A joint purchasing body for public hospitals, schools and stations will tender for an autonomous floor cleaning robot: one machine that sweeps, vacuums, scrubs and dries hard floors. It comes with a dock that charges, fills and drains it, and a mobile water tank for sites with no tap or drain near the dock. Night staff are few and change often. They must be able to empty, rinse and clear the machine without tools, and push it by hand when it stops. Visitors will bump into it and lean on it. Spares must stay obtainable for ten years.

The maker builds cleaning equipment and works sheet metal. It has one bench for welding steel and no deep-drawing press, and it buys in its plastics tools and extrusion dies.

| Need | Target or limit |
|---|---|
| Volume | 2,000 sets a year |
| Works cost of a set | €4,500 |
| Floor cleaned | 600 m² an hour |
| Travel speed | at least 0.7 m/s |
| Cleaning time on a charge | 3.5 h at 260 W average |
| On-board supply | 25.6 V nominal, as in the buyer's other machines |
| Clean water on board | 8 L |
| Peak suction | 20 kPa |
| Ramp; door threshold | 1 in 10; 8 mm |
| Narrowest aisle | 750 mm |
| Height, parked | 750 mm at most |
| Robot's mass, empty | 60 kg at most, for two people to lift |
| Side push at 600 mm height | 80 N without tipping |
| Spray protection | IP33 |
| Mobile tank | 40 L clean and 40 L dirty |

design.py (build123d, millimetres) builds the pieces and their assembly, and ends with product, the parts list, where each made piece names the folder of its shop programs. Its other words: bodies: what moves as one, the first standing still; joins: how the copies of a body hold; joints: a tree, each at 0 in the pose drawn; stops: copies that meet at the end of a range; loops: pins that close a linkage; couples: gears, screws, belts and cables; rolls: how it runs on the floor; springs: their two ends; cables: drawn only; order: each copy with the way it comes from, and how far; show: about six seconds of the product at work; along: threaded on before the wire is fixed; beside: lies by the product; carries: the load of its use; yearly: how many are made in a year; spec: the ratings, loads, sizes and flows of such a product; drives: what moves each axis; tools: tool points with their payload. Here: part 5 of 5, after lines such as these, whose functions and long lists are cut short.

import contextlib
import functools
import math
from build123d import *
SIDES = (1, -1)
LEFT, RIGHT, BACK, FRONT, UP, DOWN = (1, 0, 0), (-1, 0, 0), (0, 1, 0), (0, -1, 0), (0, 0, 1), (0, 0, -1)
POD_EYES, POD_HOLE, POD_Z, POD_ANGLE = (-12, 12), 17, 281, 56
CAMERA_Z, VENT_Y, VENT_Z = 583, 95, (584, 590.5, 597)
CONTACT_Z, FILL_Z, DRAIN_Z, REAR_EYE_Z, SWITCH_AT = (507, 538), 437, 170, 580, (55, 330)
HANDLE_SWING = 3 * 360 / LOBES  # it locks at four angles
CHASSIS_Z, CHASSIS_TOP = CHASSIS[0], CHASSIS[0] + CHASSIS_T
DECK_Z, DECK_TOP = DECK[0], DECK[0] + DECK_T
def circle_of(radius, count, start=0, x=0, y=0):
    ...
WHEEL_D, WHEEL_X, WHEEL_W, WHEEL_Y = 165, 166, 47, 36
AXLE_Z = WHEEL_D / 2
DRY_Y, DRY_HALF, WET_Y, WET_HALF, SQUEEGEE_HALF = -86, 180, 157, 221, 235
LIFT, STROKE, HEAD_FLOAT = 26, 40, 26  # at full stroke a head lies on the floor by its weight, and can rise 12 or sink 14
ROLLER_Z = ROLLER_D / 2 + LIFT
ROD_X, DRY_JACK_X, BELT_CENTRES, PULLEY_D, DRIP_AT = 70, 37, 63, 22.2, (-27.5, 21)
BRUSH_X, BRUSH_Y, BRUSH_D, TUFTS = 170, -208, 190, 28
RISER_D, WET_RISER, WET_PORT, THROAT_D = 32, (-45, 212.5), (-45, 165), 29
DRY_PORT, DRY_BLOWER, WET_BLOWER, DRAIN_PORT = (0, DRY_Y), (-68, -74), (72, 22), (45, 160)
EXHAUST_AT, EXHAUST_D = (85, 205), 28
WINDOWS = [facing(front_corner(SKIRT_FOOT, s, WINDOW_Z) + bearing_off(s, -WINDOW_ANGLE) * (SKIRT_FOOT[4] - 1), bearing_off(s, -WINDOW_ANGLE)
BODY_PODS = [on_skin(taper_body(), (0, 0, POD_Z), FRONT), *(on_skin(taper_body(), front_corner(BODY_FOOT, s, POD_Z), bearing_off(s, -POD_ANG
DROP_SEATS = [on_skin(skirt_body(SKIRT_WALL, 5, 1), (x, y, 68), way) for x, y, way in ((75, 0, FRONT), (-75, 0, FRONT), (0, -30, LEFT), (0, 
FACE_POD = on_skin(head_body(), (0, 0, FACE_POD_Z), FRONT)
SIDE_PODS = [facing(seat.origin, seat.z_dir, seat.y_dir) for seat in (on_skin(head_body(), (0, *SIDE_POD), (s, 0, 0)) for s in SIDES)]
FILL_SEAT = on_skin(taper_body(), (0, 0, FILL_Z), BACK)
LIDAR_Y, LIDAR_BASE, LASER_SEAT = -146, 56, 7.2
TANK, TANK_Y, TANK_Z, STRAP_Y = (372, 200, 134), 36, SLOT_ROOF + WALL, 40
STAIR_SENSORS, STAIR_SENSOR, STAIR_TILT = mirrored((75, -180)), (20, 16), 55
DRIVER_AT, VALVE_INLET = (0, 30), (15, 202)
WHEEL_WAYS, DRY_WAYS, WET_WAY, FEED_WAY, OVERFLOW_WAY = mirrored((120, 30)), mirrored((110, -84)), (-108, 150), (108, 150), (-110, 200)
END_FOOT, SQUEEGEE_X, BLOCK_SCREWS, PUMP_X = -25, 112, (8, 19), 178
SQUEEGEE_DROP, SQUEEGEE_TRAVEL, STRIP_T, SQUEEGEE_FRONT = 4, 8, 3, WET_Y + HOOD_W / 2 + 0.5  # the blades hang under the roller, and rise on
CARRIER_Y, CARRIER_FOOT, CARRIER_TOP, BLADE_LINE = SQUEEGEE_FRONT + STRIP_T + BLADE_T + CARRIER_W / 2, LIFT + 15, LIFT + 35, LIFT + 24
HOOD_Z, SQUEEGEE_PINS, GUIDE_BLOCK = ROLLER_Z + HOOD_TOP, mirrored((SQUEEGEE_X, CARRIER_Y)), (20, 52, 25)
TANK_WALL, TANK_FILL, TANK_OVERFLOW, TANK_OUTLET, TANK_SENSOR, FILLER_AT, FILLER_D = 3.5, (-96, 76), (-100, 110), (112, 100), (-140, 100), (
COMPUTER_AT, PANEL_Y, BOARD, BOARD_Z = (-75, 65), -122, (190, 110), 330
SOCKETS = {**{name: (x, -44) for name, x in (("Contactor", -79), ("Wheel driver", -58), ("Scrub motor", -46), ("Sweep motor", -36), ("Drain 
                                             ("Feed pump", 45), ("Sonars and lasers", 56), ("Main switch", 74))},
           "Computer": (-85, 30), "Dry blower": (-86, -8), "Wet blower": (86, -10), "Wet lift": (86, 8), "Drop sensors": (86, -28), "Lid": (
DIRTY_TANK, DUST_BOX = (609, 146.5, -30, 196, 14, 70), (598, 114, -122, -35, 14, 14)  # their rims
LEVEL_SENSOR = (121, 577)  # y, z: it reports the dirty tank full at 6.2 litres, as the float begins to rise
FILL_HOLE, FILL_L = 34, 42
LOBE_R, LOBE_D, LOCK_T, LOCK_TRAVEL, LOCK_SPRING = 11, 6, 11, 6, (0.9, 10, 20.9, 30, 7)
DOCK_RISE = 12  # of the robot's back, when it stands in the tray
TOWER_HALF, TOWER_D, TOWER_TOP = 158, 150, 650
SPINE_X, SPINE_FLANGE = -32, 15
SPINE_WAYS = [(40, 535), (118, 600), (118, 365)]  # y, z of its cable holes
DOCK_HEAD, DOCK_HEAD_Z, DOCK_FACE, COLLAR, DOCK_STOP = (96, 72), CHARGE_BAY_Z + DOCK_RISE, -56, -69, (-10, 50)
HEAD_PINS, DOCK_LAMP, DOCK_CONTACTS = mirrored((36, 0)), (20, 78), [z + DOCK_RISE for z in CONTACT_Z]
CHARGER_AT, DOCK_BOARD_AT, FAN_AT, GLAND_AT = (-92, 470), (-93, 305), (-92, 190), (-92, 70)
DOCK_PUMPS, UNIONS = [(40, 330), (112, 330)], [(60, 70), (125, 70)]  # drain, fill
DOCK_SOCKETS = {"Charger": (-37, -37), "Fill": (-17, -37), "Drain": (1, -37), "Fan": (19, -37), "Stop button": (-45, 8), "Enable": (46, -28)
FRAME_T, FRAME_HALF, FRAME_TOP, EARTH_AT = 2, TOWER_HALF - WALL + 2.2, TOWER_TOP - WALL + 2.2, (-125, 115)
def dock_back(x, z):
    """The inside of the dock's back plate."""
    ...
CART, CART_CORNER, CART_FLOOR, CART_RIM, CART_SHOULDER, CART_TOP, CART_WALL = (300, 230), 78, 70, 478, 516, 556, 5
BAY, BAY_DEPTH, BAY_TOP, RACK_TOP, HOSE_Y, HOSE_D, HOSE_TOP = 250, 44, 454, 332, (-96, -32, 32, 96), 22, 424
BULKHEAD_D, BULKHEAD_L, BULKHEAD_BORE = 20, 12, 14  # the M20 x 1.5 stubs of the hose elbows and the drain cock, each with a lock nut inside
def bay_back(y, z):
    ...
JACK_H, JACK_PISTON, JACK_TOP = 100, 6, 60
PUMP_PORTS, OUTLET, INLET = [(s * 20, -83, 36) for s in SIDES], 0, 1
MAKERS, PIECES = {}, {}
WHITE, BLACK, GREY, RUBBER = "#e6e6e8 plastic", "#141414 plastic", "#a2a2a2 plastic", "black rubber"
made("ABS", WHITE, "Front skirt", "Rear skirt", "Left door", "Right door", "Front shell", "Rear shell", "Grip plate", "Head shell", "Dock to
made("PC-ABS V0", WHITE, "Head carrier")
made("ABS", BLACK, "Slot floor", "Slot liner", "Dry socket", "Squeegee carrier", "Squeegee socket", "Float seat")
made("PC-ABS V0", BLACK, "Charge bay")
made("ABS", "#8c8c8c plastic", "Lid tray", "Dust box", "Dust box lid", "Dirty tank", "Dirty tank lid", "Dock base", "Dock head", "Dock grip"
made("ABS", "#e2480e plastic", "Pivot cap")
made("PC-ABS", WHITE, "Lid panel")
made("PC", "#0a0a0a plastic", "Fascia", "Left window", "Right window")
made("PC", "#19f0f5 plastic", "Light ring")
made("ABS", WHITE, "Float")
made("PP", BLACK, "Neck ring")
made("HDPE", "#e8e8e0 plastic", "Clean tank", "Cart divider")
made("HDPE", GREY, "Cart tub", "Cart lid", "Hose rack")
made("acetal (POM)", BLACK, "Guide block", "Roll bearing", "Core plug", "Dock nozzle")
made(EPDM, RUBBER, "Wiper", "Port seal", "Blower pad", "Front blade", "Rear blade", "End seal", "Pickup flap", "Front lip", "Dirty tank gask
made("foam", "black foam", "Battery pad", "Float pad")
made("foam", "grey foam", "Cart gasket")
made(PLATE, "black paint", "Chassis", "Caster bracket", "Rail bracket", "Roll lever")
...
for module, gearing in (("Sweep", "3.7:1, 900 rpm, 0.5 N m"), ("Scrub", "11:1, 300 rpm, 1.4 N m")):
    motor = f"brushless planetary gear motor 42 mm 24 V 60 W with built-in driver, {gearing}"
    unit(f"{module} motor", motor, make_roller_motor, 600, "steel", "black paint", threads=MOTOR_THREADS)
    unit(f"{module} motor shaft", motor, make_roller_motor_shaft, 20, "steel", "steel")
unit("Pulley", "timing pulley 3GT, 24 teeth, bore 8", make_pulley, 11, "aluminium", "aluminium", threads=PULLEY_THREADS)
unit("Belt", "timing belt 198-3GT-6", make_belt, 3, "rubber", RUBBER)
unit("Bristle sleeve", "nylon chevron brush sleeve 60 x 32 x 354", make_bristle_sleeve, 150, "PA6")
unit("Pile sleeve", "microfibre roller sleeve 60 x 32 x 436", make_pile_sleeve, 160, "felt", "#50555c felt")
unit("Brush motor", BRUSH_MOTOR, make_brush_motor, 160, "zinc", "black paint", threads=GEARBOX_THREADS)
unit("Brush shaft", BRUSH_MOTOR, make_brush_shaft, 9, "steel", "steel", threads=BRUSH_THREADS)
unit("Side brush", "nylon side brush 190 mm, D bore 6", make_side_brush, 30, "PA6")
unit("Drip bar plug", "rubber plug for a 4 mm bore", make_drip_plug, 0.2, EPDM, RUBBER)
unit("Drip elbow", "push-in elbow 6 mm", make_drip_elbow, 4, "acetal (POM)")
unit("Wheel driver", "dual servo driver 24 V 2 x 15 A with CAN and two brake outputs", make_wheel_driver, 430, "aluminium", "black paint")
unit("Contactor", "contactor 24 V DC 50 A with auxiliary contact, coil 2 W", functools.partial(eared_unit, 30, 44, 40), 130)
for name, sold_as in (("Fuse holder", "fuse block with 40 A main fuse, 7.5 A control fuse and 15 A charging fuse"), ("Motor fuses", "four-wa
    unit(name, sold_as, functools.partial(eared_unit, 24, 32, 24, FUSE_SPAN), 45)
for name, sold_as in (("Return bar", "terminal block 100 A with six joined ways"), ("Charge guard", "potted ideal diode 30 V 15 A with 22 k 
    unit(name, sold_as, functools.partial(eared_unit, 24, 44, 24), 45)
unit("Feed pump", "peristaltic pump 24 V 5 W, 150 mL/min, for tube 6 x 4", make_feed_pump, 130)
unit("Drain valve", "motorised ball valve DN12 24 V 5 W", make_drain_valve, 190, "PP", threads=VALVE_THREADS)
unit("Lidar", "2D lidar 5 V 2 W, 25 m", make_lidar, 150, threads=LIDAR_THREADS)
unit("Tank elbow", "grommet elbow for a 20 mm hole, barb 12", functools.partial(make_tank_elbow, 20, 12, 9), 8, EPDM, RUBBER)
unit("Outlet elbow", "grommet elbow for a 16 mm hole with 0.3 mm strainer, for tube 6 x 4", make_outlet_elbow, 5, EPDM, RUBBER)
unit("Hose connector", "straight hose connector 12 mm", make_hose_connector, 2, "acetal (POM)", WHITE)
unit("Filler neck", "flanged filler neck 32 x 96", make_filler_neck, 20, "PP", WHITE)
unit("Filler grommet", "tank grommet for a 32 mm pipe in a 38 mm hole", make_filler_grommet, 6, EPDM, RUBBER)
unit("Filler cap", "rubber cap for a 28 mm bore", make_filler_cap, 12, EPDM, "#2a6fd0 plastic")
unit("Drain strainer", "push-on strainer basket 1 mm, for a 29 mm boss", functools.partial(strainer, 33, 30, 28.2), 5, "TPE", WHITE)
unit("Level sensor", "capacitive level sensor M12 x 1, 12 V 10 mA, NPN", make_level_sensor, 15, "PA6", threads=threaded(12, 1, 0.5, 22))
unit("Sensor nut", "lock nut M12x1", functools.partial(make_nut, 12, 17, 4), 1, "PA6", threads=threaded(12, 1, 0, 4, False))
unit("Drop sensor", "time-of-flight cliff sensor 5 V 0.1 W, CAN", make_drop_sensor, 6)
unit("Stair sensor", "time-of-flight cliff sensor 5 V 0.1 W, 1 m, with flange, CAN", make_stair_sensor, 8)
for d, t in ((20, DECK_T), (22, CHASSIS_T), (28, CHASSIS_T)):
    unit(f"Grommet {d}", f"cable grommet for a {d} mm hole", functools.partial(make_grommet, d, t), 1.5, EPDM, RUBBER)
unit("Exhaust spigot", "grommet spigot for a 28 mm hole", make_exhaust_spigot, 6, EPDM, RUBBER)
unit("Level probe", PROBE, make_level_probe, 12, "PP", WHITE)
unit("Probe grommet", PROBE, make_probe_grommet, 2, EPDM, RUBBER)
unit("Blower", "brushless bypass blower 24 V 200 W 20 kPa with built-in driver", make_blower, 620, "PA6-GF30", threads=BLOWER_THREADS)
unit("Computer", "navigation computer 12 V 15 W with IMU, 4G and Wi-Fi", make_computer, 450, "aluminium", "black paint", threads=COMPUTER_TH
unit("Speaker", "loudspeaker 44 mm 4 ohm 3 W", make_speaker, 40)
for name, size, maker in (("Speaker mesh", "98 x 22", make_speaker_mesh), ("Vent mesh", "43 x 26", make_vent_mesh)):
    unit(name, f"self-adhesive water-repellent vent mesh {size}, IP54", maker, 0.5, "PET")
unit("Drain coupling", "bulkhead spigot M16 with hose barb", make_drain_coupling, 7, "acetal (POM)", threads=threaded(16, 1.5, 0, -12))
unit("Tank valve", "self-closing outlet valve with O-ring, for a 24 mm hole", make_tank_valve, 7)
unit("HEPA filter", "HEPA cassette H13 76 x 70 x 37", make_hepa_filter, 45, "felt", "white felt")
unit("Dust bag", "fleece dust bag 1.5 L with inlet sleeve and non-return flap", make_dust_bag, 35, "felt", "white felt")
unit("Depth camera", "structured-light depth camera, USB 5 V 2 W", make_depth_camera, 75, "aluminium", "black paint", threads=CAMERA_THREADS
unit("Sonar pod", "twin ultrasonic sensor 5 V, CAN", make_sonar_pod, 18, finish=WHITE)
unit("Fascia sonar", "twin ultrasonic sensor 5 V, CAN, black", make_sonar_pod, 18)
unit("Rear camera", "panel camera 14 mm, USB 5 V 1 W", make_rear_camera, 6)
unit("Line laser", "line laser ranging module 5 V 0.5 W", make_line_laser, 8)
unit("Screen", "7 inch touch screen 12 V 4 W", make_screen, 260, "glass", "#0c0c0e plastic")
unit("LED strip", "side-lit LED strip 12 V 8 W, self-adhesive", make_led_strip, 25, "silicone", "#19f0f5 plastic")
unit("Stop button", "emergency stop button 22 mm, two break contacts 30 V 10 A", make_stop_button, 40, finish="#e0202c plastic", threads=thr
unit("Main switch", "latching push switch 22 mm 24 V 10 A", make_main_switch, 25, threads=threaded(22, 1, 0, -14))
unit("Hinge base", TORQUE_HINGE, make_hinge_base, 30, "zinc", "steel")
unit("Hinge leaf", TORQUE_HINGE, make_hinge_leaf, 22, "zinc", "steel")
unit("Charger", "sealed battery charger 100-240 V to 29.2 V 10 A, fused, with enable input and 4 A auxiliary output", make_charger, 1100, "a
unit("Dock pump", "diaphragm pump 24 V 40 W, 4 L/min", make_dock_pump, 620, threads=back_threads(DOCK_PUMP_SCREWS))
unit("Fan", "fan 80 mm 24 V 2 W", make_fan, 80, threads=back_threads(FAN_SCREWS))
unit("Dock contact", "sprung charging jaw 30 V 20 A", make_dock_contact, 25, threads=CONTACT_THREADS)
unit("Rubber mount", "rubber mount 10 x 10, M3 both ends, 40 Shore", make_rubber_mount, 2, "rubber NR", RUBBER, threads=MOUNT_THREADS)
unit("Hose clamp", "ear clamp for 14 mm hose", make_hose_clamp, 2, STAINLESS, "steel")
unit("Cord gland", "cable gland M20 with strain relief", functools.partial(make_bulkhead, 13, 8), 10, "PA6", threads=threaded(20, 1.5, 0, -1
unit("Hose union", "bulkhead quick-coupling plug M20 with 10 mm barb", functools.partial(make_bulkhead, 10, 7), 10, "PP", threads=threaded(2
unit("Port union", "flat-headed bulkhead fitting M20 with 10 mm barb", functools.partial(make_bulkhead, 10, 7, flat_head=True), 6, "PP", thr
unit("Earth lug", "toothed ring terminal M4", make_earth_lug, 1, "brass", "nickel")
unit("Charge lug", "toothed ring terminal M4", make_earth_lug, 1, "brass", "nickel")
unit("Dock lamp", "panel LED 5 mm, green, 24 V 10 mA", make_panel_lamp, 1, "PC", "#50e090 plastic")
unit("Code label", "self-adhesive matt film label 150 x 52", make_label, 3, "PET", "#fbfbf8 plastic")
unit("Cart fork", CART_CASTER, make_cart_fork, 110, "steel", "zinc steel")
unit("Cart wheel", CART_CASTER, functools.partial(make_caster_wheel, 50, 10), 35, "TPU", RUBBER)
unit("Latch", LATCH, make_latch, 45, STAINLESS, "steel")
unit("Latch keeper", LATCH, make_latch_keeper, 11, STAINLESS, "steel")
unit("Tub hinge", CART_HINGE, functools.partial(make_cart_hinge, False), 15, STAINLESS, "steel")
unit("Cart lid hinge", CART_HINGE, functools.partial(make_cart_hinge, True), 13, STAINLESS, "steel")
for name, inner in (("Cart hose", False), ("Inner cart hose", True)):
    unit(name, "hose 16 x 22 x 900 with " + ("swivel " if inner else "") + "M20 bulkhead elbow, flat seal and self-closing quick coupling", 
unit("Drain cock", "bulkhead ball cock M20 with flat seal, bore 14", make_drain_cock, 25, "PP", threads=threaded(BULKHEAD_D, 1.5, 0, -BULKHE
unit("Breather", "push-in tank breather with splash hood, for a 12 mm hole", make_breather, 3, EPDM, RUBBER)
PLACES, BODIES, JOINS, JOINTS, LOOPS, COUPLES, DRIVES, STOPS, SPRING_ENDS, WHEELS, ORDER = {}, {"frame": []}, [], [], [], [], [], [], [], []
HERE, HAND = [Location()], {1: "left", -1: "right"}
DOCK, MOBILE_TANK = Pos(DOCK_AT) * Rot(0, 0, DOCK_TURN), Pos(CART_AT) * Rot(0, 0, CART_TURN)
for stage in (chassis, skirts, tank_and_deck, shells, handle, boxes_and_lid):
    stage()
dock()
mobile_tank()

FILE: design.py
# ---- Cables and hoses
# Rails: the battery gives 25.6 V through the 40 A fuse. A 7.5 A fuse and the main switch pass it to the controller board (5 A), which makes 12 V 3 A, 5 V 3 A and 3.3 V. All fuses lie under the lid.
# The board's return is a core of its own, from its supply socket to the return bar; the grounds in the CAN and speed leads are references only.
# Battery: its management board reports charge, current and temperature on the CAN bus, and the robot goes home at 10%.
# The contactor passes it to the big motors (50 A), and its auxiliary contact to the board's drivers; its coil hangs on the stop button's break contacts, so the button cuts every drive and leaves the computer on.
# Red cables are single positive cores, whose black returns end on the return bar, the motor fuses' busbar or the charger; the others carry all their cores in one sheath.
# Hub motors, 15 A peak each, with encoder and brake (24 V 0.4 A): wheel driver, commanded over CAN. Its two brake outputs hold the brakes off, so they close when the contactor drops. The lifts lock themselves.
# Roller motors (2.5 A) and blowers (8 A): built-in drivers, each on a fuse of its own behind the contactor, with a second lead from the board for its speed.
# Lifts with their potentiometers (1 A) and drain valve: H-bridges on the board. Side brushes (1 A), feed pump and LED strip: low-side switches on the board.
# Each side brush returns through a shunt on the board, which switches a jammed brush off.
# Computer and screen: 12 V. Lidar, both cameras, screen and speaker: the computer's ports. Sonars, line lasers, the six drop sensors and the two stair sensors: 5 V and CAN, in chains.
# Level probe (clean tank empty, full) and level sensor (12 V; dirty tank full, which stops feed pump and blower): board inputs.
# Charging contacts: 29.2 V 10 A through the charge guard and a 15 A fuse; the diode keeps the battery off the bare pins.
# Dock: mains to the charger and earth to a stud in the frame. Its board hears the robot by Wi-Fi, and runs a pump only while the robot keeps asking for it, so the fill ends at the upper float or if the link fails.
# One contact of the dock's stop button cuts both pumps (3.5 A), the other the charger's enable; fan and lamp stay on.
# The leads and the feed hose of both heads hang under the chassis in loops, which the lifts' stroke draws out.
CABLES = []


def cable(d, *points, finish=RUBBER, stand=Location()):
    """Points are (x, y, z), with the body after them if it is not the frame."""
    spots = [(stand * Pos(point[:3])).position for point in points]
    ways = [(spots[min(k + 1, len(spots) - 1)] - spots[max(k - 1, 0)]).normalized() for k in range(len(spots))]
    CABLES.append({"d": d, "finish": finish, "through": [[point[3] if len(point) > 3 else "frame", list(spot), list(way)] for point, spot, way in zip(points, spots, ways)]})


def socket(name):
    return SOCKETS[name][0] + 3, PANEL_Y - 15, BOARD_Z + SOCKETS[name][1]


def from_below(name, lane):
    """Up in front of the clean tank, and under the board's panel to a socket."""
    x, y, z = socket(name)
    return [(lane, -96, 240), ((lane + 2 * x) / 3, -120, 253), (x, y - 2, 268), (x, y, z)]


def from_beside(name):
    x, y, z = socket(name)
    return [(math.copysign(114, x), -106, z), (math.copysign(106, x), -134, z), (x, y, z)]


def way_up(side, dx=0, dy=0):
    """From the core, up in front of the clean tank and through the deck."""
    return [(side * (x + dx), y + dy, z) for x, y, z in ((116, -70, 228), (117, -86, 270), (121, -100, 400), (122, -104, 456))]


def fuse(side, y):
    return [(side * 130, (y - 104) / 2 - 6, 476), (side * 146, y, 472)]


cable(6, (116, 22, 146), (118, 24, 186), (124, 4, 216), (126, -40, 222), *way_up(1, 4), *fuse(1, -72), finish="red rubber")
cable(6, *fuse(1, -64)[::-1], *way_up(1, -3, -3)[::-1], (92, -52, 210), (50, -36, 206), (-55, -34, 206), (-82, -8, 218), (-83, 48, 218), (-93, 72, 218), finish="red rubber")
cable(6, (-93, 100, 205), (-66, 101, 205), (-44, 94, 205), (-36, 78.5, 205), finish="red rubber")
cable(6, (118, 32, 146), (126, 30, 186), (124, 18, 208), (115, -3, 205))
cable(6, (96, -18, 204), (84, -14, 206), (65, -8, 206))
cable(6, (-112, 68, 206), (-110, 48, 216), (-116, -20, 216), *way_up(-1, 4), *fuse(-1, -72), finish="red rubber")
cable(6, (96, -38, 204), (60, -44, 204), (-60, -44, 204), (-96, -50, 208), *way_up(-1, -3, -3), *fuse(-1, -66))
cable(6, (-108, 68, 222), (-104, 30, 228), (-94, -45, 224), *from_below("Contactor", -88))
cable(4, (-52, -18.5, 214), (-52, -60, 218), *from_below("Wheel driver", -55))
cable(4, (146, -50, 472), (133, -48, 470), (129, -48, 450), (138, -20, 412), (158, 100, 394), (153, 162, 374), (124, 192, 354), (90, 204, 350), (64, 196, 336), (55, 203, 328), finish="red rubber")
cable(4, (55, 203, 332), (62, 180, 346), (112, 136, 376), (126, -30, 379), (124, -68, 378), (108, -92, 330), (100, -112, 262), (82, -134, 262), socket("Main switch"), finish="red rubber")
cable(4, (108, -47, 205), (104, -62, 212), (101, -80, 226), *from_below("Main switch", 98)[:-1], tuple(Vector(socket("Main switch")) + Vector(4, 0, 0)))  # the controller's own return
cable(3, (116, 40, 146), (114, 30, 186), (112, 16, 214), (108, -40, 230), (109, -74, 232), (110, -96, 272), (111, -112, 336), (104, -136, 370), socket("Battery"))

for side, drops in zip(SIDES, (DROP_SEATS[::2], DROP_SEATS[1::2])):
    slider, way = f"{HAND[side]} slider", side * 120
    cable(6, (side * 125, WHEEL_Y, AXLE_Z, slider), (side * 114, 46, 86, slider), (side * 112, 68, 110), (side * 115, 62, 152), (way, 38, 186), (side * 110, 34, 206), (side * 65, 32, 208))
    cable(3, (side * BRUSH_X, -140, 81.5, "dry head"), (side * 175, -133, 82, "dry head"), (side * 188, -130, 90, "dry head"), (side * 187, -128, 106, "dry head"), (side * 177, -135, 122), (side * 152, -147, 125),
          (side * 125, -153, 136), (side * 110, -138, 149), (side * 103, -104, 167), (side * 113, -87, 186), (side * 108, -90, 215), *from_below(f"{HAND[side].title()} brush", side * 84))
    laser, up = WINDOWS[side < 0].from_local_coords((0, 14, -LASER_SEAT - 24)), [(side * 125, -105, 172), (side * 110, -90, 190), (side * 106, -96, 222)]
    cable(2.5, tuple(laser), (side * 160, -165, 140), *up, *from_below("Sonars and lasers", side * 100))
    front, flank, rear = (tuple(seat.from_local_coords((0, 14, -6))) for seat in drops)
    cable(2.5, front, (side * 84, -236, 112), (side * 110, -180, 160), *up, *from_below("Drop sensors", side * 96))
    cable(2.5, front, (side * 100, -238, 124), (side * 170, -190, 150), (side * 228, -90, 140), (side * 241, -40, 108), flank)
    cable(2.5, flank, (side * 238, -16, 112), (side * 226, 60, 168), (side * 200, 140, 176), (side * 165, 180, 156), (side * 140, 199, 135), (side * 116, 224, 134), (side * 76, 238, 124), (side * 48, 243, 104), rear)
stairs = [(x, y + STAIR_SENSOR[1] / 2, TANK_Z + 6) for x, y in STAIR_SENSORS]
cable(2.5, stairs[1], (-64, -160, 244), (0, -154, 243), (64, -160, 244), stairs[0])
cable(2.5, stairs[0], (82, -158, 248), (92, -146, 278), socket("Drop sensors"))
to_sweep = [(-100, DRY_Y, ROLLER_Z + BELT_CENTRES + 20.5, "dry head"), (-107, -91, 147), (-125, -98, 156), (-140, -87, 155), (-135, -69, 154), (-118, -66, 163), (-110, -80, 190)]
to_scrub = [(-133, WET_Y, ROLLER_Z + BELT_CENTRES, "wet head"), (-109, 160, 127), (-94, 143, 128), (-101, 126, 140), (-117, 133, 157), (-112, 152, 173), (-108, 152, 190), (-122, 134, 222), (-134, 90, 224)]
cable(4, *to_sweep, *way_up(-1, 0, 5)[1:], *fuse(-1, -60))
cable(3, *to_sweep, (-100, -84, 215), *from_below("Sweep motor", -84))
cable(4, *to_scrub, (-128, -20, 222), *way_up(-1, -5, 3), *fuse(-1, -56))
cable(3, *to_scrub, (-130, -30, 224), *from_below("Scrub motor", -104))
cable(5, (-146, -52, 472), (-134, -52, 472), (-128, -54, 452), (-124, -62, 410), (-110, -70, 390), (-94, -72, 386))
cable(5, (-146, -48, 476), (-132, -46, 476), (-125, -47, 452), (-118, -36, 410), (-70, -14, 398), (-20, 16, 402), (20, 28, 402), (46, 22, 390))
cable(3, (-16, 196, 168), (-50, 176, 168), (-92, 180, 168), (-104, 156, 192), (-88, 125, 226), (-60, 80, 229), (-40, -50, 229), *from_below("Drain valve", -34))
cable(3, (49, -90, 232), (54, -100, 242), *from_below("Dry lift", 54)[1:])
cable(3, (0, WET_Y, CHASSIS_TOP + JACK_H), (8, 154, 340), (30, 136, 378), (112, 70, 382), (124, -56, 381), *from_beside("Wet lift"))
cable(3, (PUMP_X - 23, WET_Y + 18, HOOD_Z + 24, "wet head"), (145, 186, 124), (116, 197, 128), (89, 189, 140), (87, 172, 161), (99, 159, 172), (110, 154, 190), (126, 126, 220), (130, 30, 226), (112, -50, 226), *from_below("Feed pump", 92))
cable(4, (-17, -118, 203), (-20, -106, 203), (-28, -92, 216), (-28, -84, 320), (-30, -62, 380), (-45, -22, 388), (-58, -4, 420), (-60, 15, 436))
cable(3, (-94, -74, 390), (-110, -84, 372), *from_beside("Dry blower"))
cable(3, (98, 22, 390), (120, -10, 384), (120, -74, 378), *from_beside("Wet blower"))
cable(5, (-125, 40, 438), (-138, 10, 424), (-130, -55, 396), *from_beside("Computer"))
cable(2.5, (*TANK_SENSOR, 378), (-136, 70, 384), (-128, -40, 384), (-112, -108, 392), (-100, -134, 392), (-45, -141, 386), socket("Level probe"))
cable(2.5, (DIRTY_TANK[1] + 27, *LEVEL_SENSOR), (182, 114, 574), (176, 80, 550), (164, 0, 516), (142, -38, 494), (127, -45, 470), (125, -50, 446), (112, -104, 404), (98, -136, 396), (20, -141, 388), socket("Level sensor"))
cable(2.5, (-20, -128, 424), (-70, -132, 430), (-104, -126, 432), (-123, -92, 434), (-128, -20, 442), (-112, 15, 440))
cable(4, (-44, -141, CAMERA_Z), (-76, -134, 570), (-106, -128, 550), (-122, -104, 526), (-128, -54, 484), (-131, -48, 446), (-118, -8, 428), (-98, 15, 432))
cable(2.5, (0, 213, REAR_EYE_Z), (14, 204, 578), (58, 205, 572), (76, 206, 540), (84, 202, 480), (84, 200, 448), (82, 180, 432), (68, 136, 432), (14, 112, 440), (-25, 104, 436))
to_guard = [(78, 203, 505), (90, 205, 476), (90, 205, 440), (116, 186, 390), (118, 176, 300), (94, 146, 228), (78, 128, 212)]
cable(4, (16, 199, CONTACT_Z[1]), (52, 198.5, 532), *to_guard, (58, 122, 206), finish="red rubber")
cable(4, (16, 198, CONTACT_Z[0]), (52, 197.5, 510), *to_guard, (58, 112, 204))
cable(5, (54, 96, 204), (68, 88, 201), (80, 56, 200), (84, 4, 200), (96, -10, 202))
cable(5, (58, 100, 210), (84, 84, 212), (98, 40, 222), (104, -30, 224), *way_up(1, -2, 4), *fuse(1, -56), finish="red rubber")
cable(5, (-25, 84, 438), (14, 116, 442), (72, 146, 436), (88, 188, 436), (90, 198, 460), (94, 203, 520), (100, 202, 570), (60, 204, 586), (20, 204, 596), (17, 204, 615, "lid"), (16, 186, 629, "lid"), (6, 20, 628, "lid"), (0, -33, 632, "lid"))
to_lid = [socket("Lid"), (-20, -143, 388), (80, -140, 394), (112, -118, 398), (128, -20, 404), (124, 120, 416), (102, 184, 430), (96, 201, 456), (104, 200, 500), (112, 199, 560), (96, 204, 590), (32, 205, 598), (23, 204, 615, "lid")]
cable(4, *to_lid, (30, 184, 628, "lid"), (112, 20, 626, "lid"), (122, -73, 622, "lid"))
cable(2.5, *to_lid, (26, 203, 626, "lid"), (32, 210, 632, "lid"), (40, 217.5, 629, "lid"))
pods = [tuple(plane.from_local_coords((0, POD_EYES[0], -18))) for plane in (*BODY_PODS, FACE_POD, *SIDE_PODS)]
cable(2.5, socket("Sonars and lasers"), (80, -150, 272), (120, -146, 266), pods[1])
cable(2.5, pods[1], (110, -152, 258), (40, -166, 258), pods[0])
cable(2.5, pods[0], (-40, -166, 258), (-110, -152, 258), pods[2])
cable(2.5, socket("Sonars and lasers"), (102, -142, 300), (122, -110, 360), (125, -60, 430), (128, -54, 465), (126, -84, 496), (119, -113, 502), (100, -129, 504), (36, -136, 503), pods[3])
for side, pod in zip(SIDES, pods[4:]):
    cable(2.5, pods[3], (side * 40, -137, 510), (side * 100, -126, 512), (side * 160, -50, 510), (side * 162, 40, 508), pod)

HOSE, ELBOW_Z = "#d8d8d0 plastic", TANK_Z + TANK[2] + 12
# The fill hose's loop lets its end be drawn out through the rear shell; the overflow ends under the chassis, clear of all electrics.
cable(16, *[tuple(FILL_SEAT.from_local_coords((0, 0, -FILL_L - z))) for z in (4, 24)], (7, 108, 417), (12, 72, 403), *[(x, y, ELBOW_Z + k * k / 5.6) for k, (x, y) in enumerate(circle_of(54, 16, 180, TANK_FILL[0] + 54, 50)[:9])][::-1], (TANK_FILL[0], 64, ELBOW_Z), finish=HOSE)
cable(16, (TANK_OVERFLOW[0], 122, ELBOW_Z), (TANK_OVERFLOW[0], 142, ELBOW_Z), (-105, 184, 354), (-110, 207, 308), (*OVERFLOW_WAY, 230), (*OVERFLOW_WAY, 170), finish=HOSE)
port = lambda side, x: (PUMP_X - x, WET_Y + 10 * side, HOOD_Z + 18, "wet head")
cable(6, (TANK_OUTLET[0], 116, 229.75), (TANK_OUTLET[0], 126, 229.75), (111, 145, 218), (*FEED_WAY, 186), (98, 124, 163), (86, 127, 141), (85, 141, 129), (95, 159, 128), (118, 165, 126, "wet head"), (132, 167, 115, "wet head"), port(1, 35), port(1, 26), finish=HOSE)
cable(6, port(-1, 26), port(-1, 42), *[(x, y, z, "wet head") for x, y, z in ((104, 134, 108), (40, 130, 102), (-120, 129, 102), (-187, 117, 115), (-214, 120, 129), (-232, 126, 123), (-240, 129.5, 104), (-240, 129.5, 96))], finish=HOSE)
cable(EXHAUST_D, (98, 72, 424), (98, 112, 418), (95, 165, 385), (88, 198, 310), (*EXHAUST_AT, 240), (*EXHAUST_AT, 208), finish=HOSE)  # takes the damp air out under the chassis
cable(18, (*DRAIN_PORT, 430), (44, 162, 380), (28, 186, 290), (*VALVE_INLET, 235), (*VALVE_INLET, 208), finish=HOSE)


def dock_socket(name):
    """The plug on the dock's board, and a point in front of it."""
    return [tuple(dock_back(*DOCK_BOARD_AT).from_local_coords((*DOCK_SOCKETS[name], out))) for out in (15, 36)]


def spine_way(k, dy=0):
    return [(SPINE_X + dx, SPINE_WAYS[k][0] + dy, SPINE_WAYS[k][1]) for dx in (-8, 10)]


cable(7, (GLAND_AT[0], 230, 20), (GLAND_AT[0], 190, 60), (GLAND_AT[0], 150, 70), (GLAND_AT[0], 118, 72), (-76, 90, 110), (-60, 88, 220), (-66, 92, 330), (-80, 116, 385), stand=DOCK)
cable(3, (GLAND_AT[0], 122, 70), (-96, 116, 84), (-98, 134, 108), (EARTH_AT[0] + 16, 146, EARTH_AT[1]), finish="#8fc31f plastic", stand=DOCK)
cable(5, *dock_socket("Charger"), (-124, 100, 330), (-120, 116, 385), stand=DOCK)
cable(3, *dock_socket("Enable"), (-52, 106, 330), (-56, 116, 385), stand=DOCK)
cable(3, *dock_socket("Fan"), (-78, 112, 246), (-84, 134, 230), stand=DOCK)
cable(5, *dock_socket("Stop button"), (-120, 84, 380), (-70, 84, 560), *spine_way(1, -3), (-8, 90, 592), (-10, 58, 596), (*DOCK_STOP, TOWER_TOP - 35), stand=DOCK)
cable(2.5, *dock_socket("Lamp"), (-50, 88, 380), (-50, 90, 560), *spine_way(1, 4), (6, 104, 606), (19, 82, 622), (*DOCK_LAMP, TOWER_TOP - 7), stand=DOCK)
for name, (x, z), dy in zip(("Drain", "Fill"), DOCK_PUMPS, (3, -3)):
    cable(3, *dock_socket(name), (-62, 110, 348), *spine_way(2, dy), (0, 114, 404), (x - 16, 112, 418), (x, 112, z + 65), stand=DOCK)
for side, z in zip(SIDES, DOCK_CONTACTS):
    cable(4, (-75, 98, z), (-66, 56, z), *spine_way(0, 3 * side), (-4, 10, z), (0, -30, z), (0, COLLAR + 12, z), finish="red rubber" if side > 0 else RUBBER, stand=DOCK)
barb = lambda pump, k, down=0: tuple(dock_back(*DOCK_PUMPS[pump]).from_local_coords(Vector(PUMP_PORTS[k]) + Vector(0, 16 - down, 0)))
# The drain pump draws from the port and delivers to its union; the fill pump draws from its union and delivers to the nozzle.
for pump, ((x, z), end) in enumerate(zip(UNIONS, (OUTLET, INLET))):
    cable(14, (x, 138, z), (x, 120, z), (x - 2 * pump, 80, z + 18), (x - 11 * pump, 62, z + 64), (x - 29 * pump, 96, z + 134), barb(pump, end, 22), barb(pump, end), finish=HOSE, stand=DOCK)
cable(14, (0, 12, DRAIN_Z + DOCK_RISE), (0, 34, DRAIN_Z + DOCK_RISE), (7, 70, 185), (16, 101, 207), barb(0, INLET, 22), barb(0, INLET), finish=HOSE, stand=DOCK)
cable(14, barb(1, OUTLET), barb(1, OUTLET, 22), (133, 96, 208), (132, 64, 195), (125, 29, 210), (108, 13, 256), (42, 52, 373), (7, 41, 416), (0, -8, FILL_Z + DOCK_RISE - 3), (0, -22, FILL_Z + DOCK_RISE), (0, DOCK_FACE + 16, FILL_Z + DOCK_RISE),
      finish=HOSE, stand=DOCK)
# Mobile tank: the outer hoses go to the dock, to give clean water and take dirty; the inner ones fill it at a tap and let a suction pump empty it. Over a floor drain, its cock empties it.
# Each chamber gives through a dip tube, and takes through a gooseneck that ends above the water, so nothing siphons back.
for k, y in enumerate(HOSE_Y):
    dip = [(-232, y, HOSE_TOP), (-200, y, HOSE_TOP - 12), (-178, y, 376), (-150, y, 130), (-110, y, CART_FLOOR + CART_WALL + 8)]
    gooseneck = [(x, y, z) for x, z in circle_of(48, 14, -90, -236, HOSE_TOP + 48)[:4]]
    cable(16, tuple(bay_back(y, HOSE_TOP).offset(-BULKHEAD_L).origin), *(gooseneck if k % 2 else dip), finish=HOSE, stand=MOBILE_TANK)

if __name__ == "__main__":
    part = {name: MAKERS[name]() for name in PLACES}
    assembly = Compound(children=[
        *[place * part["Chassis"] for place in PLACES["Chassis"]],  # Chassis
        *[place * part["Grommet 22"] for place in PLACES["Grommet 22"]],  # Grommet 22
        *[place * part["Grommet 28"] for place in PLACES["Grommet 28"]],  # Grommet 28
        *[place * part["Exhaust spigot"] for place in PLACES["Exhaust spigot"]],  # Exhaust spigot
        *[place * part["Post"] for place in PLACES["Post"]],  # Post
        *[place * part["Button screw M6x16"] for place in PLACES["Button screw M6x16"]],  # Button screw M6x16
        *[place * part["Lidar"] for place in PLACES["Lidar"]],  # Lidar
        *[place * part["Button screw M3x10"] for place in PLACES["Button screw M3x10"]],  # Button screw M3x10
        *[place * part["Linear bush"] for place in PLACES["Linear bush"]],  # Linear bush
        *[place * part["Cap screw M4x10"] for place in PLACES["Cap screw M4x10"]],  # Cap screw M4x10
        *[place * part["Door catch"] for place in PLACES["Door catch"]],  # Door catch
        *[place * part["Button screw M4x8"] for place in PLACES["Button screw M4x8"]],  # Button screw M4x8
        *[place * part["Drain valve"] for place in PLACES["Drain valve"]],  # Drain valve
        *[place * part["Button screw M4x12"] for place in PLACES["Button screw M4x12"]],  # Button screw M4x12
        *[place * part["Wheel driver"] for place in PLACES["Wheel driver"]],  # Wheel driver
        *[place * part["Contactor"] for place in PLACES["Contactor"]],  # Contactor
        *[place * part["Return bar"] for place in PLACES["Return bar"]],  # Return bar
        *[place * part["Charge guard"] for place in PLACES["Charge guard"]],  # Charge guard
        *[place * part["Riser clamp"] for place in PLACES["Riser clamp"]],  # Riser clamp
        *[place * part["Dry riser"] for place in PLACES["Dry riser"]],  # Dry riser
        *[place * part["Wet riser"] for place in PLACES["Wet riser"]],  # Wet riser
        *[place * part["Button screw M4x20"] for place in PLACES["Button screw M4x20"]],  # Button screw M4x20
        *[place * part["Caster bracket"] for place in PLACES["Caster bracket"]],  # Caster bracket
        *[place * part["Caster plate"] for place in PLACES["Caster plate"]],  # Caster plate
        *[place * part["Caster fork"] for place in PLACES["Caster fork"]],  # Caster fork
        *[place * part["Caster wheel"] for place in PLACES["Caster wheel"]],  # Caster wheel
        *[place * part["Button screw M5x10"] for place in PLACES["Button screw M5x10"]],  # Button screw M5x10
        *[place * part["Guide rod"] for place in PLACES["Guide rod"]],  # Guide rod
        *[place * part["Button screw M5x16"] for place in PLACES["Button screw M5x16"]],  # Button screw M5x16
        *[place * part["Wheel buffer"] for place in PLACES["Wheel buffer"]],  # Wheel buffer
        *[place * part["Wheel spring"] for place in PLACES["Wheel spring"]],  # Wheel spring
        *[place * part["Wheel slider"] for place in PLACES["Wheel slider"]],  # Wheel slider
        *[place * part["Wheel bush"] for place in PLACES["Wheel bush"]],  # Wheel bush
        *[place * part["Roll pin"] for place in PLACES["Roll pin"]],  # Roll pin
        *[place * part["Rail bracket"] for place in PLACES["Rail bracket"]],  # Rail bracket
        *[place * part["Hub stator"] for place in PLACES["Hub stator"]],  # Hub stator
        *[place * part["Hub rotor"] for place in PLACES["Hub rotor"]],  # Hub rotor
        *[place * part["Tyre"] for place in PLACES["Tyre"]],  # Tyre
        *[place * part["Axle nut"] for place in PLACES["Axle nut"]],  # Axle nut
        *[place * part["Axle set screw"] for place in PLACES["Axle set screw"]],  # Axle set screw
        *[place * part["Roll bar"] for place in PLACES["Roll bar"]],  # Roll bar
        *[place * part["Roll lever"] for place in PLACES["Roll lever"]],  # Roll lever
        *[place * part["Roll bearing"] for place in PLACES["Roll bearing"]],  # Roll bearing
        *[place * part["Battery wall"] for place in PLACES["Battery wall"]],  # Battery wall
        *[place * part["Clinch nut M4"] for place in PLACES["Clinch nut M4"]],  # Clinch nut M4
        *[place * part["Button screw M5x8"] for place in PLACES["Button screw M5x8"]],  # Button screw M5x8
        *[place * part["Battery floor"] for place in PLACES["Battery floor"]],  # Battery floor
        *[place * part["Battery"] for place in PLACES["Battery"]],  # Battery
        *[place * part["Battery pad"] for place in PLACES["Battery pad"]],  # Battery pad
        *[place * part["Button screw M4x6"] for place in PLACES["Button screw M4x6"]],  # Button screw M4x6
        *[place * part["Actuator"] for place in PLACES["Actuator"]],  # Actuator
        *[place * part["Actuator rod"] for place in PLACES["Actuator rod"]],  # Actuator rod
        *[place * part["Dry hood"] for place in PLACES["Dry hood"]],  # Dry hood
        *[place * part["Lift lug"] for place in PLACES["Lift lug"]],  # Lift lug
        *[place * part["Countersunk screw M5x16"] for place in PLACES["Countersunk screw M5x16"]],  # Countersunk screw M5x16
        *[place * part["Pickup flap"] for place in PLACES["Pickup flap"]],  # Pickup flap
        *[place * part["Flap clamp"] for place in PLACES["Flap clamp"]],  # Flap clamp
        *[place * part["Button screw M3x8"] for place in PLACES["Button screw M3x8"]],  # Button screw M3x8
        *[place * part["Front lip"] for place in PLACES["Front lip"]],  # Front lip
        *[place * part["Dry socket"] for place in PLACES["Dry socket"]],  # Dry socket
        *[place * part["Wiper"] for place in PLACES["Wiper"]],  # Wiper

        *[place * part["Brush arm"] for place in PLACES["Brush arm"]],  # Brush arm
        *[place * part["Brush motor"] for place in PLACES["Brush motor"]],  # Brush motor
        *[place * part["Brush shaft"] for place in PLACES["Brush shaft"]],  # Brush shaft
        *[place * part["Drive plate"] for place in PLACES["Drive plate"]],  # Drive plate
        *[place * part["Sweep motor"] for place in PLACES["Sweep motor"]],  # Sweep motor
        *[place * part["Sweep motor shaft"] for place in PLACES["Sweep motor shaft"]],  # Sweep motor shaft
        *[place * part["Button screw M4x10"] for place in PLACES["Button screw M4x10"]],  # Button screw M4x10
        *[place * part["Drive shaft"] for place in PLACES["Drive shaft"]],  # Drive shaft
        *[place * part["Drive pin"] for place in PLACES["Drive pin"]],  # Drive pin
        *[place * part["Bearing inner ring"] for place in PLACES["Bearing inner ring"]],  # Bearing inner ring
        *[place * part["Bearing outer ring"] for place in PLACES["Bearing outer ring"]],  # Bearing outer ring
        *[place * part["Bearing spacer"] for place in PLACES["Bearing spacer"]],  # Bearing spacer
        *[place * part["Bearing housing"] for place in PLACES["Bearing housing"]],  # Bearing housing
        *[place * part["Button screw M3x6"] for place in PLACES["Button screw M3x6"]],  # Button screw M3x6
        *[place * part["Pulley"] for place in PLACES["Pulley"]],  # Pulley
        *[place * part["Belt"] for place in PLACES["Belt"]],  # Belt
        *[place * part["Pulley set screw"] for place in PLACES["Pulley set screw"]],  # Pulley set screw
        *[place * part["Belt guard"] for place in PLACES["Belt guard"]],  # Belt guard
        *[place * part["Sweep core"] for place in PLACES["Sweep core"]],  # Sweep core
        *[place * part["Core plug"] for place in PLACES["Core plug"]],  # Core plug
        *[place * part["Plug pin"] for place in PLACES["Plug pin"]],  # Plug pin
        *[place * part["Bristle sleeve"] for place in PLACES["Bristle sleeve"]],  # Bristle sleeve
        *[place * part["Idler plate"] for place in PLACES["Idler plate"]],  # Idler plate
        *[place * part["Idler stub"] for place in PLACES["Idler stub"]],  # Idler stub
        *[place * part["Thumb screw"] for place in PLACES["Thumb screw"]],  # Thumb screw
        *[place * part["Shoulder screw 6x3"] for place in PLACES["Shoulder screw 6x3"]],  # Shoulder screw 6x3
        *[place * part["Wet hood"] for place in PLACES["Wet hood"]],  # Wet hood
        *[place * part["Head spring"] for place in PLACES["Head spring"]],  # Head spring
        *[place * part["Guide block"] for place in PLACES["Guide block"]],  # Guide block
        *[place * part["Button screw M4x30"] for place in PLACES["Button screw M4x30"]],  # Button screw M4x30
        *[place * part["Squeegee rail"] for place in PLACES["Squeegee rail"]],  # Squeegee rail
        *[place * part["Squeegee socket"] for place in PLACES["Squeegee socket"]],  # Squeegee socket
        *[place * part["Squeegee carrier"] for place in PLACES["Squeegee carrier"]],  # Squeegee carrier
        *[place * part["Lock insert"] for place in PLACES["Lock insert"]],  # Lock insert
        *[place * part["End seal"] for place in PLACES["End seal"]],  # End seal
        *[place * part["Threaded insert"] for place in PLACES["Threaded insert"]],  # Threaded insert
        *[place * part["Front blade"] for place in PLACES["Front blade"]],  # Front blade
        *[place * part["Blade nut strip"] for place in PLACES["Blade nut strip"]],  # Blade nut strip
        *[place * part["Rear blade"] for place in PLACES["Rear blade"]],  # Rear blade
        *[place * part["Blade clamp"] for place in PLACES["Blade clamp"]],  # Blade clamp
        *[place * part["Button screw M3x25"] for place in PLACES["Button screw M3x25"]],  # Button screw M3x25
        *[place * part["Squeegee spring"] for place in PLACES["Squeegee spring"]],  # Squeegee spring
        *[place * part["Shoulder screw 6x45"] for place in PLACES["Shoulder screw 6x45"]],  # Shoulder screw 6x45
        *[place * part["Feed pump"] for place in PLACES["Feed pump"]],  # Feed pump
        *[place * part["Scrub motor"] for place in PLACES["Scrub motor"]],  # Scrub motor
        *[place * part["Scrub motor shaft"] for place in PLACES["Scrub motor shaft"]],  # Scrub motor shaft
        *[place * part["Scrub core"] for place in PLACES["Scrub core"]],  # Scrub core
        *[place * part["Pile sleeve"] for place in PLACES["Pile sleeve"]],  # Pile sleeve
        *[place * part["Drip bar"] for place in PLACES["Drip bar"]],  # Drip bar
        *[place * part["Drip bar plug"] for place in PLACES["Drip bar plug"]],  # Drip bar plug
        *[place * part["Drip elbow"] for place in PLACES["Drip elbow"]],  # Drip elbow
        *[place * part["Leg"] for place in PLACES["Leg"]],  # Leg
        *[place * part["Omni hub"] for place in PLACES["Omni hub"]],  # Omni hub
        *[place * part["Omni wheel"] for place in PLACES["Omni wheel"]],  # Omni wheel
        *[place * part["Button screw M8x35"] for place in PLACES["Button screw M8x35"]],  # Button screw M8x35
        *[place * part["Side brush"] for place in PLACES["Side brush"]],  # Side brush
        *[place * part["Brush screw"] for place in PLACES["Brush screw"]],  # Brush screw
        *[place * part["Front skirt"] for place in PLACES["Front skirt"]],  # Front skirt
        *[place * part["Left window"] for place in PLACES["Left window"]],  # Left window
        *[place * part["Line laser"] for place in PLACES["Line laser"]],  # Line laser
        *[place * part["Right window"] for place in PLACES["Right window"]],  # Right window
        *[place * part["Drop sensor"] for place in PLACES["Drop sensor"]],  # Drop sensor
        *[place * part["Rear skirt"] for place in PLACES["Rear skirt"]],  # Rear skirt
        *[place * part["Slot floor"] for place in PLACES["Slot floor"]],  # Slot floor
        *[place * part["Left door"] for place in PLACES["Left door"]],  # Left door
        *[place * part["Door magnet"] for place in PLACES["Door magnet"]],  # Door magnet
        *[place * part["Right door"] for place in PLACES["Right door"]],  # Right door
        *[place * part["Slot liner"] for place in PLACES["Slot liner"]],  # Slot liner
        *[place * part["Stair sensor"] for place in PLACES["Stair sensor"]],  # Stair sensor
        *[place * part["Clean tank"] for place in PLACES["Clean tank"]],  # Clean tank
        *[place * part["Tank elbow"] for place in PLACES["Tank elbow"]],  # Tank elbow
        *[place * part["Outlet elbow"] for place in PLACES["Outlet elbow"]],  # Outlet elbow
        *[place * part["Filler grommet"] for place in PLACES["Filler grommet"]],  # Filler grommet
        *[place * part["Probe grommet"] for place in PLACES["Probe grommet"]],  # Probe grommet
        *[place * part["Level probe"] for place in PLACES["Level probe"]],  # Level probe
        *[place * part["Tank strap"] for place in PLACES["Tank strap"]],  # Tank strap
        *[place * part["Tapping screw 3.5x13"] for place in PLACES["Tapping screw 3.5x13"]],  # Tapping screw 3.5x13
        *[place * part["Upper deck"] for place in PLACES["Upper deck"]],  # Upper deck
        *[place * part["Clinch nut M3"] for place in PLACES["Clinch nut M3"]],  # Clinch nut M3
        *[place * part["Clinch nut M5"] for place in PLACES["Clinch nut M5"]],  # Clinch nut M5
        *[place * part["Port seal"] for place in PLACES["Port seal"]],  # Port seal
        *[place * part["Grommet 20"] for place in PLACES["Grommet 20"]],  # Grommet 20
        *[place * part["Blower pad"] for place in PLACES["Blower pad"]],  # Blower pad
        *[place * part["Blower sleeve"] for place in PLACES["Blower sleeve"]],  # Blower sleeve
        *[place * part["Blower"] for place in PLACES["Blower"]],  # Blower
        *[place * part["Button screw M4x16"] for place in PLACES["Button screw M4x16"]],  # Button screw M4x16
        *[place * part["Computer"] for place in PLACES["Computer"]],  # Computer
        *[place * part["Drain coupling"] for place in PLACES["Drain coupling"]],  # Drain coupling
        *[place * part["Coupling nut"] for place in PLACES["Coupling nut"]],  # Coupling nut
        *[place * part["Board panel"] for place in PLACES["Board panel"]],  # Board panel
        *[place * part["Standoff"] for place in PLACES["Standoff"]],  # Standoff
        *[place * part["Controller board"] for place in PLACES["Controller board"]],  # Controller board
        *[place * part["Speaker"] for place in PLACES["Speaker"]],  # Speaker
        *[place * part["Filler neck"] for place in PLACES["Filler neck"]],  # Filler neck
        *[place * part["Filler cap"] for place in PLACES["Filler cap"]],  # Filler cap
        *[place * part["Left pivot bracket"] for place in PLACES["Left pivot bracket"]],  # Left pivot bracket
        *[place * part["Right pivot bracket"] for place in PLACES["Right pivot bracket"]],  # Right pivot bracket
        *[place * part["Level sensor"] for place in PLACES["Level sensor"]],  # Level sensor
        *[place * part["Sensor nut"] for place in PLACES["Sensor nut"]],  # Sensor nut
        *[place * part["Front shell"] for place in PLACES["Front shell"]],  # Front shell
        *[place * part["Speaker mesh"] for place in PLACES["Speaker mesh"]],  # Speaker mesh
        *[place * part["Sonar pod"] for place in PLACES["Sonar pod"]],  # Sonar pod
        *[place * part["Rear shell"] for place in PLACES["Rear shell"]],  # Rear shell
        *[place * part["Grip plate"] for place in PLACES["Grip plate"]],  # Grip plate
        *[place * part["Grip nut"] for place in PLACES["Grip nut"]],  # Grip nut
        *[place * part["Main switch"] for place in PLACES["Main switch"]],  # Main switch
        *[place * part["Panel nut"] for place in PLACES["Panel nut"]],  # Panel nut
        *[place * part["Fill port"] for place in PLACES["Fill port"]],  # Fill port
        *[place * part["Hose connector"] for place in PLACES["Hose connector"]],  # Hose connector
        *[place * part["Fuse holder"] for place in PLACES["Fuse holder"]],  # Fuse holder
        *[place * part["Motor fuses"] for place in PLACES["Motor fuses"]],  # Motor fuses
        *[place * part["Neck ring"] for place in PLACES["Neck ring"]],  # Neck ring
        *[place * part["Head shell"] for place in PLACES["Head shell"]],  # Head shell
        *[place * part["Vent mesh"] for place in PLACES["Vent mesh"]],  # Vent mesh
        *[place * part["Rear camera"] for place in PLACES["Rear camera"]],  # Rear camera
        *[place * part["Charge bay"] for place in PLACES["Charge bay"]],  # Charge bay
        *[place * part["Charge contact"] for place in PLACES["Charge contact"]],  # Charge contact
        *[place * part["Charge lug"] for place in PLACES["Charge lug"]],  # Charge lug
        *[place * part["Hinge backer"] for place in PLACES["Hinge backer"]],  # Hinge backer
        *[place * part["Button screw M4x25"] for place in PLACES["Button screw M4x25"]],  # Button screw M4x25
        *[place * part["Fascia"] for place in PLACES["Fascia"]],  # Fascia
        *[place * part["Fascia sonar"] for place in PLACES["Fascia sonar"]],  # Fascia sonar
        *[place * part["Button screw M4x40"] for place in PLACES["Button screw M4x40"]],  # Button screw M4x40
        *[place * part["Camera bracket"] for place in PLACES["Camera bracket"]],  # Camera bracket
        *[place * part["Depth camera"] for place in PLACES["Depth camera"]],  # Depth camera
        *[place * part["Pivot boss"] for place in PLACES["Pivot boss"]],  # Pivot boss
        *[place * part["Cap screw M5x16"] for place in PLACES["Cap screw M5x16"]],  # Cap screw M5x16
        *[place * part["Friction ring"] for place in PLACES["Friction ring"]],  # Friction ring
        *[place * part["Lock spring"] for place in PLACES["Lock spring"]],  # Lock spring
        *[place * part["Lock slider"] for place in PLACES["Lock slider"]],  # Lock slider
        *[place * part["Button pin"] for place in PLACES["Button pin"]],  # Button pin
        *[place * part["Knuckle"] for place in PLACES["Knuckle"]],  # Knuckle
        *[place * part["Shoulder screw 6x35"] for place in PLACES["Shoulder screw 6x35"]],  # Shoulder screw 6x35
        *[place * part["Pivot cap"] for place in PLACES["Pivot cap"]],  # Pivot cap
        *[place * part["Handle"] for place in PLACES["Handle"]],  # Handle
        *[place * part["Handle pin"] for place in PLACES["Handle pin"]],  # Handle pin
        *[place * part["Dust box"] for place in PLACES["Dust box"]],  # Dust box
        *[place * part["HEPA filter"] for place in PLACES["HEPA filter"]],  # HEPA filter
        *[place * part["Dust bag"] for place in PLACES["Dust bag"]],  # Dust bag
        *[place * part["Dust box lid"] for place in PLACES["Dust box lid"]],  # Dust box lid
        *[place * part["Dust box gasket"] for place in PLACES["Dust box gasket"]],  # Dust box gasket
        *[place * part["Dirty tank"] for place in PLACES["Dirty tank"]],  # Dirty tank
        *[place * part["Tank valve"] for place in PLACES["Tank valve"]],  # Tank valve
        *[place * part["Drain strainer"] for place in PLACES["Drain strainer"]],  # Drain strainer
        *[place * part["Float"] for place in PLACES["Float"]],  # Float
        *[place * part["Float weight"] for place in PLACES["Float weight"]],  # Float weight
        *[place * part["Float pad"] for place in PLACES["Float pad"]],  # Float pad
        *[place * part["Float seat"] for place in PLACES["Float seat"]],  # Float seat
        *[place * part["Dirty tank lid"] for place in PLACES["Dirty tank lid"]],  # Dirty tank lid
        *[place * part["Dirty tank gasket"] for place in PLACES["Dirty tank gasket"]],  # Dirty tank gasket
        *[place * part["Lid panel"] for place in PLACES["Lid panel"]],  # Lid panel
        *[place * part["Screen"] for place in PLACES["Screen"]],  # Screen
        *[place * part["Tapping screw 3.5x9.5"] for place in PLACES["Tapping screw 3.5x9.5"]],  # Tapping screw 3.5x9.5
        *[place * part["Stop button"] for place in PLACES["Stop button"]],  # Stop button
        *[place * part["Light ring"] for place in PLACES["Light ring"]],  # Light ring
        *[place * part["Lid tray"] for place in PLACES["Lid tray"]],  # Lid tray
        *[place * part["LED strip"] for place in PLACES["LED strip"]],  # LED strip
        *[place * part["Lid backer"] for place in PLACES["Lid backer"]],  # Lid backer
        *[place * part["Hinge leaf"] for place in PLACES["Hinge leaf"]],  # Hinge leaf
        *[place * part["Hinge base"] for place in PLACES["Hinge base"]],  # Hinge base
        *[place * part["Tapping screw 3.5x16"] for place in PLACES["Tapping screw 3.5x16"]],  # Tapping screw 3.5x16
        *[place * part["Dock base"] for place in PLACES["Dock base"]],  # Dock base
        *[place * part["Dock frame"] for place in PLACES["Dock frame"]],  # Dock frame
        *[place * part["Earth lug"] for place in PLACES["Earth lug"]],  # Earth lug
        *[place * part["Earth nut"] for place in PLACES["Earth nut"]],  # Earth nut
        *[place * part["Dock spine"] for place in PLACES["Dock spine"]],  # Dock spine
        *[place * part["Charger"] for place in PLACES["Charger"]],  # Charger
        *[place * part["Fan"] for place in PLACES["Fan"]],  # Fan
        *[place * part["Dock pump"] for place in PLACES["Dock pump"]],  # Dock pump
        *[place * part["Hose clamp"] for place in PLACES["Hose clamp"]],  # Hose clamp
        *[place * part["Cord gland"] for place in PLACES["Cord gland"]],  # Cord gland
        *[place * part["Gland nut"] for place in PLACES["Gland nut"]],  # Gland nut
        *[place * part["Hose union"] for place in PLACES["Hose union"]],  # Hose union
        *[place * part["Dock board"] for place in PLACES["Dock board"]],  # Dock board
        *[place * part["Dock tower"] for place in PLACES["Dock tower"]],  # Dock tower
        *[place * part["Head carrier"] for place in PLACES["Head carrier"]],  # Head carrier
        *[place * part["Rubber mount"] for place in PLACES["Rubber mount"]],  # Rubber mount
        *[place * part["Dock contact"] for place in PLACES["Dock contact"]],  # Dock contact
        *[place * part["Dock head"] for place in PLACES["Dock head"]],  # Dock head
        *[place * part["Port union"] for place in PLACES["Port union"]],  # Port union
        *[place * part["Dock port"] for place in PLACES["Dock port"]],  # Dock port
        *[place * part["Dock nozzle"] for place in PLACES["Dock nozzle"]],  # Dock nozzle
        *[place * part["Nozzle nut"] for place in PLACES["Nozzle nut"]],  # Nozzle nut
        *[place * part["Code label"] for place in PLACES["Code label"]],  # Code label
        *[place * part["Dock grip"] for place in PLACES["Dock grip"]],  # Dock grip
        *[place * part["Dock hatch"] for place in PLACES["Dock hatch"]],  # Dock hatch
        *[place * part["Dock lamp"] for place in PLACES["Dock lamp"]],  # Dock lamp
        *[place * part["Cart tub"] for place in PLACES["Cart tub"]],  # Cart tub
        *[place * part["Cart divider"] for place in PLACES["Cart divider"]],  # Cart divider
        *[place * part["Cart plate"] for place in PLACES["Cart plate"]],  # Cart plate
        *[place * part["Cart fork"] for place in PLACES["Cart fork"]],  # Cart fork
        *[place * part["Cart wheel"] for place in PLACES["Cart wheel"]],  # Cart wheel
        *[place * part["Hose rack"] for place in PLACES["Hose rack"]],  # Hose rack
        *[place * part["Cart hose"] for place in PLACES["Cart hose"]],  # Cart hose
        *[place * part["Inner cart hose"] for place in PLACES["Inner cart hose"]],  # Inner cart hose
        *[place * part["Drain cock"] for place in PLACES["Drain cock"]],  # Drain cock
        *[place * part["Breather"] for place in PLACES["Breather"]],  # Breather
        *[place * part["Cart lid"] for place in PLACES["Cart lid"]],  # Cart lid
        *[place * part["Cart gasket"] for place in PLACES["Cart gasket"]],  # Cart gasket
        *[place * part["Latch"] for place in PLACES["Latch"]],  # Latch
        *[place * part["Latch keeper"] for place in PLACES["Latch keeper"]],  # Latch keeper
        *[place * part["Tub hinge"] for place in PLACES["Tub hinge"]],  # Tub hinge
        *[place * part["Cart lid hinge"] for place in PLACES["Cart lid hinge"]],  # Cart lid hinge
        *[place * part["Latch rivet"] for place in PLACES["Latch rivet"]],  # Latch rivet
        *[place * part["Tub rivet"] for place in PLACES["Tub rivet"]],  # Tub rivet
        *[place * part["Lid rivet"] for place in PLACES["Lid rivet"]],  # Lid rivet
    ])

product = {
    "name": "Commercial floor cleaning robot",
    "yearly": 2000,
    "pieces": PIECES,
    "bodies": BODIES,
    "joins": JOINS,
    "joints": JOINTS,
    "stops": STOPS,
    "loops": LOOPS,
    "couples": COUPLES,
    "springs": SPRING_ENDS,
    "drives": DRIVES,
    "rolls": {"along": list(FRONT), "wheels": WHEELS},
    "carries": [{"on": ["Clean tank-1"], "newtons": 80}, {"on": ["Dirty tank-1"], "newtons": 80}],
    "tools": [{"on": "Clean tank-1", "at": [0, TANK_Y, TANK_Z + TANK[2] / 2], "payload_kg": 8}],
    "cables": CABLES,
    "order": ORDER,
    "beside": ["Dock base-1", "Cart tub-1"],  # dock and mobile tank are machines of their own, which stand apart
    "show": [{"move": {"dry lift": -LIFT, "wet lift": -LIFT, "squeegee": SQUEEGEE_DROP}, "seconds": 0.7},
             {"move": {"dry lift": -STROKE, "wet lift": -STROKE, "dry head": STROKE - LIFT, "wet head": STROKE - LIFT}, "seconds": 0.3},
             {"light": True, "seconds": 0.2},
             {"move": {"roll": 400, "left brush": 1080, "right brush": 1080, "sweep roller": 2880, "scrub roller": 1440}, "seconds": 2.5, "steady": True},
             {"move": {"dry lift": 0, "wet lift": 0, "dry head": 0, "wet head": 0, "squeegee": 0, "caster swivel": 180}, "seconds": 0.7},
             {"move": {"left lock": LOCK_TRAVEL, "right lock": LOCK_TRAVEL}, "seconds": 0.2},
             {"move": {"handle": HANDLE_SWING}, "seconds": 0.9},
             {"move": {"left lock": 0, "right lock": 0}, "seconds": 0.2},
             {"move": {"lid": 90}, "seconds": 0.7}],
    "spec": {"grams": 50000 + 9000 + 10000,
             "volts": 25.6, "watts": 260, "ip": 33, "run_hours": 3.5,
             "flows": [{"of": "air", "bar": 0.2, "in": [WET_RISER[0], CARRIER_Y, CARRIER_TOP + 1], "out": [WET_BLOWER[0] + 26, WET_BLOWER[1] + 45, DECK_Z - 30], "bore": 7}]},
}
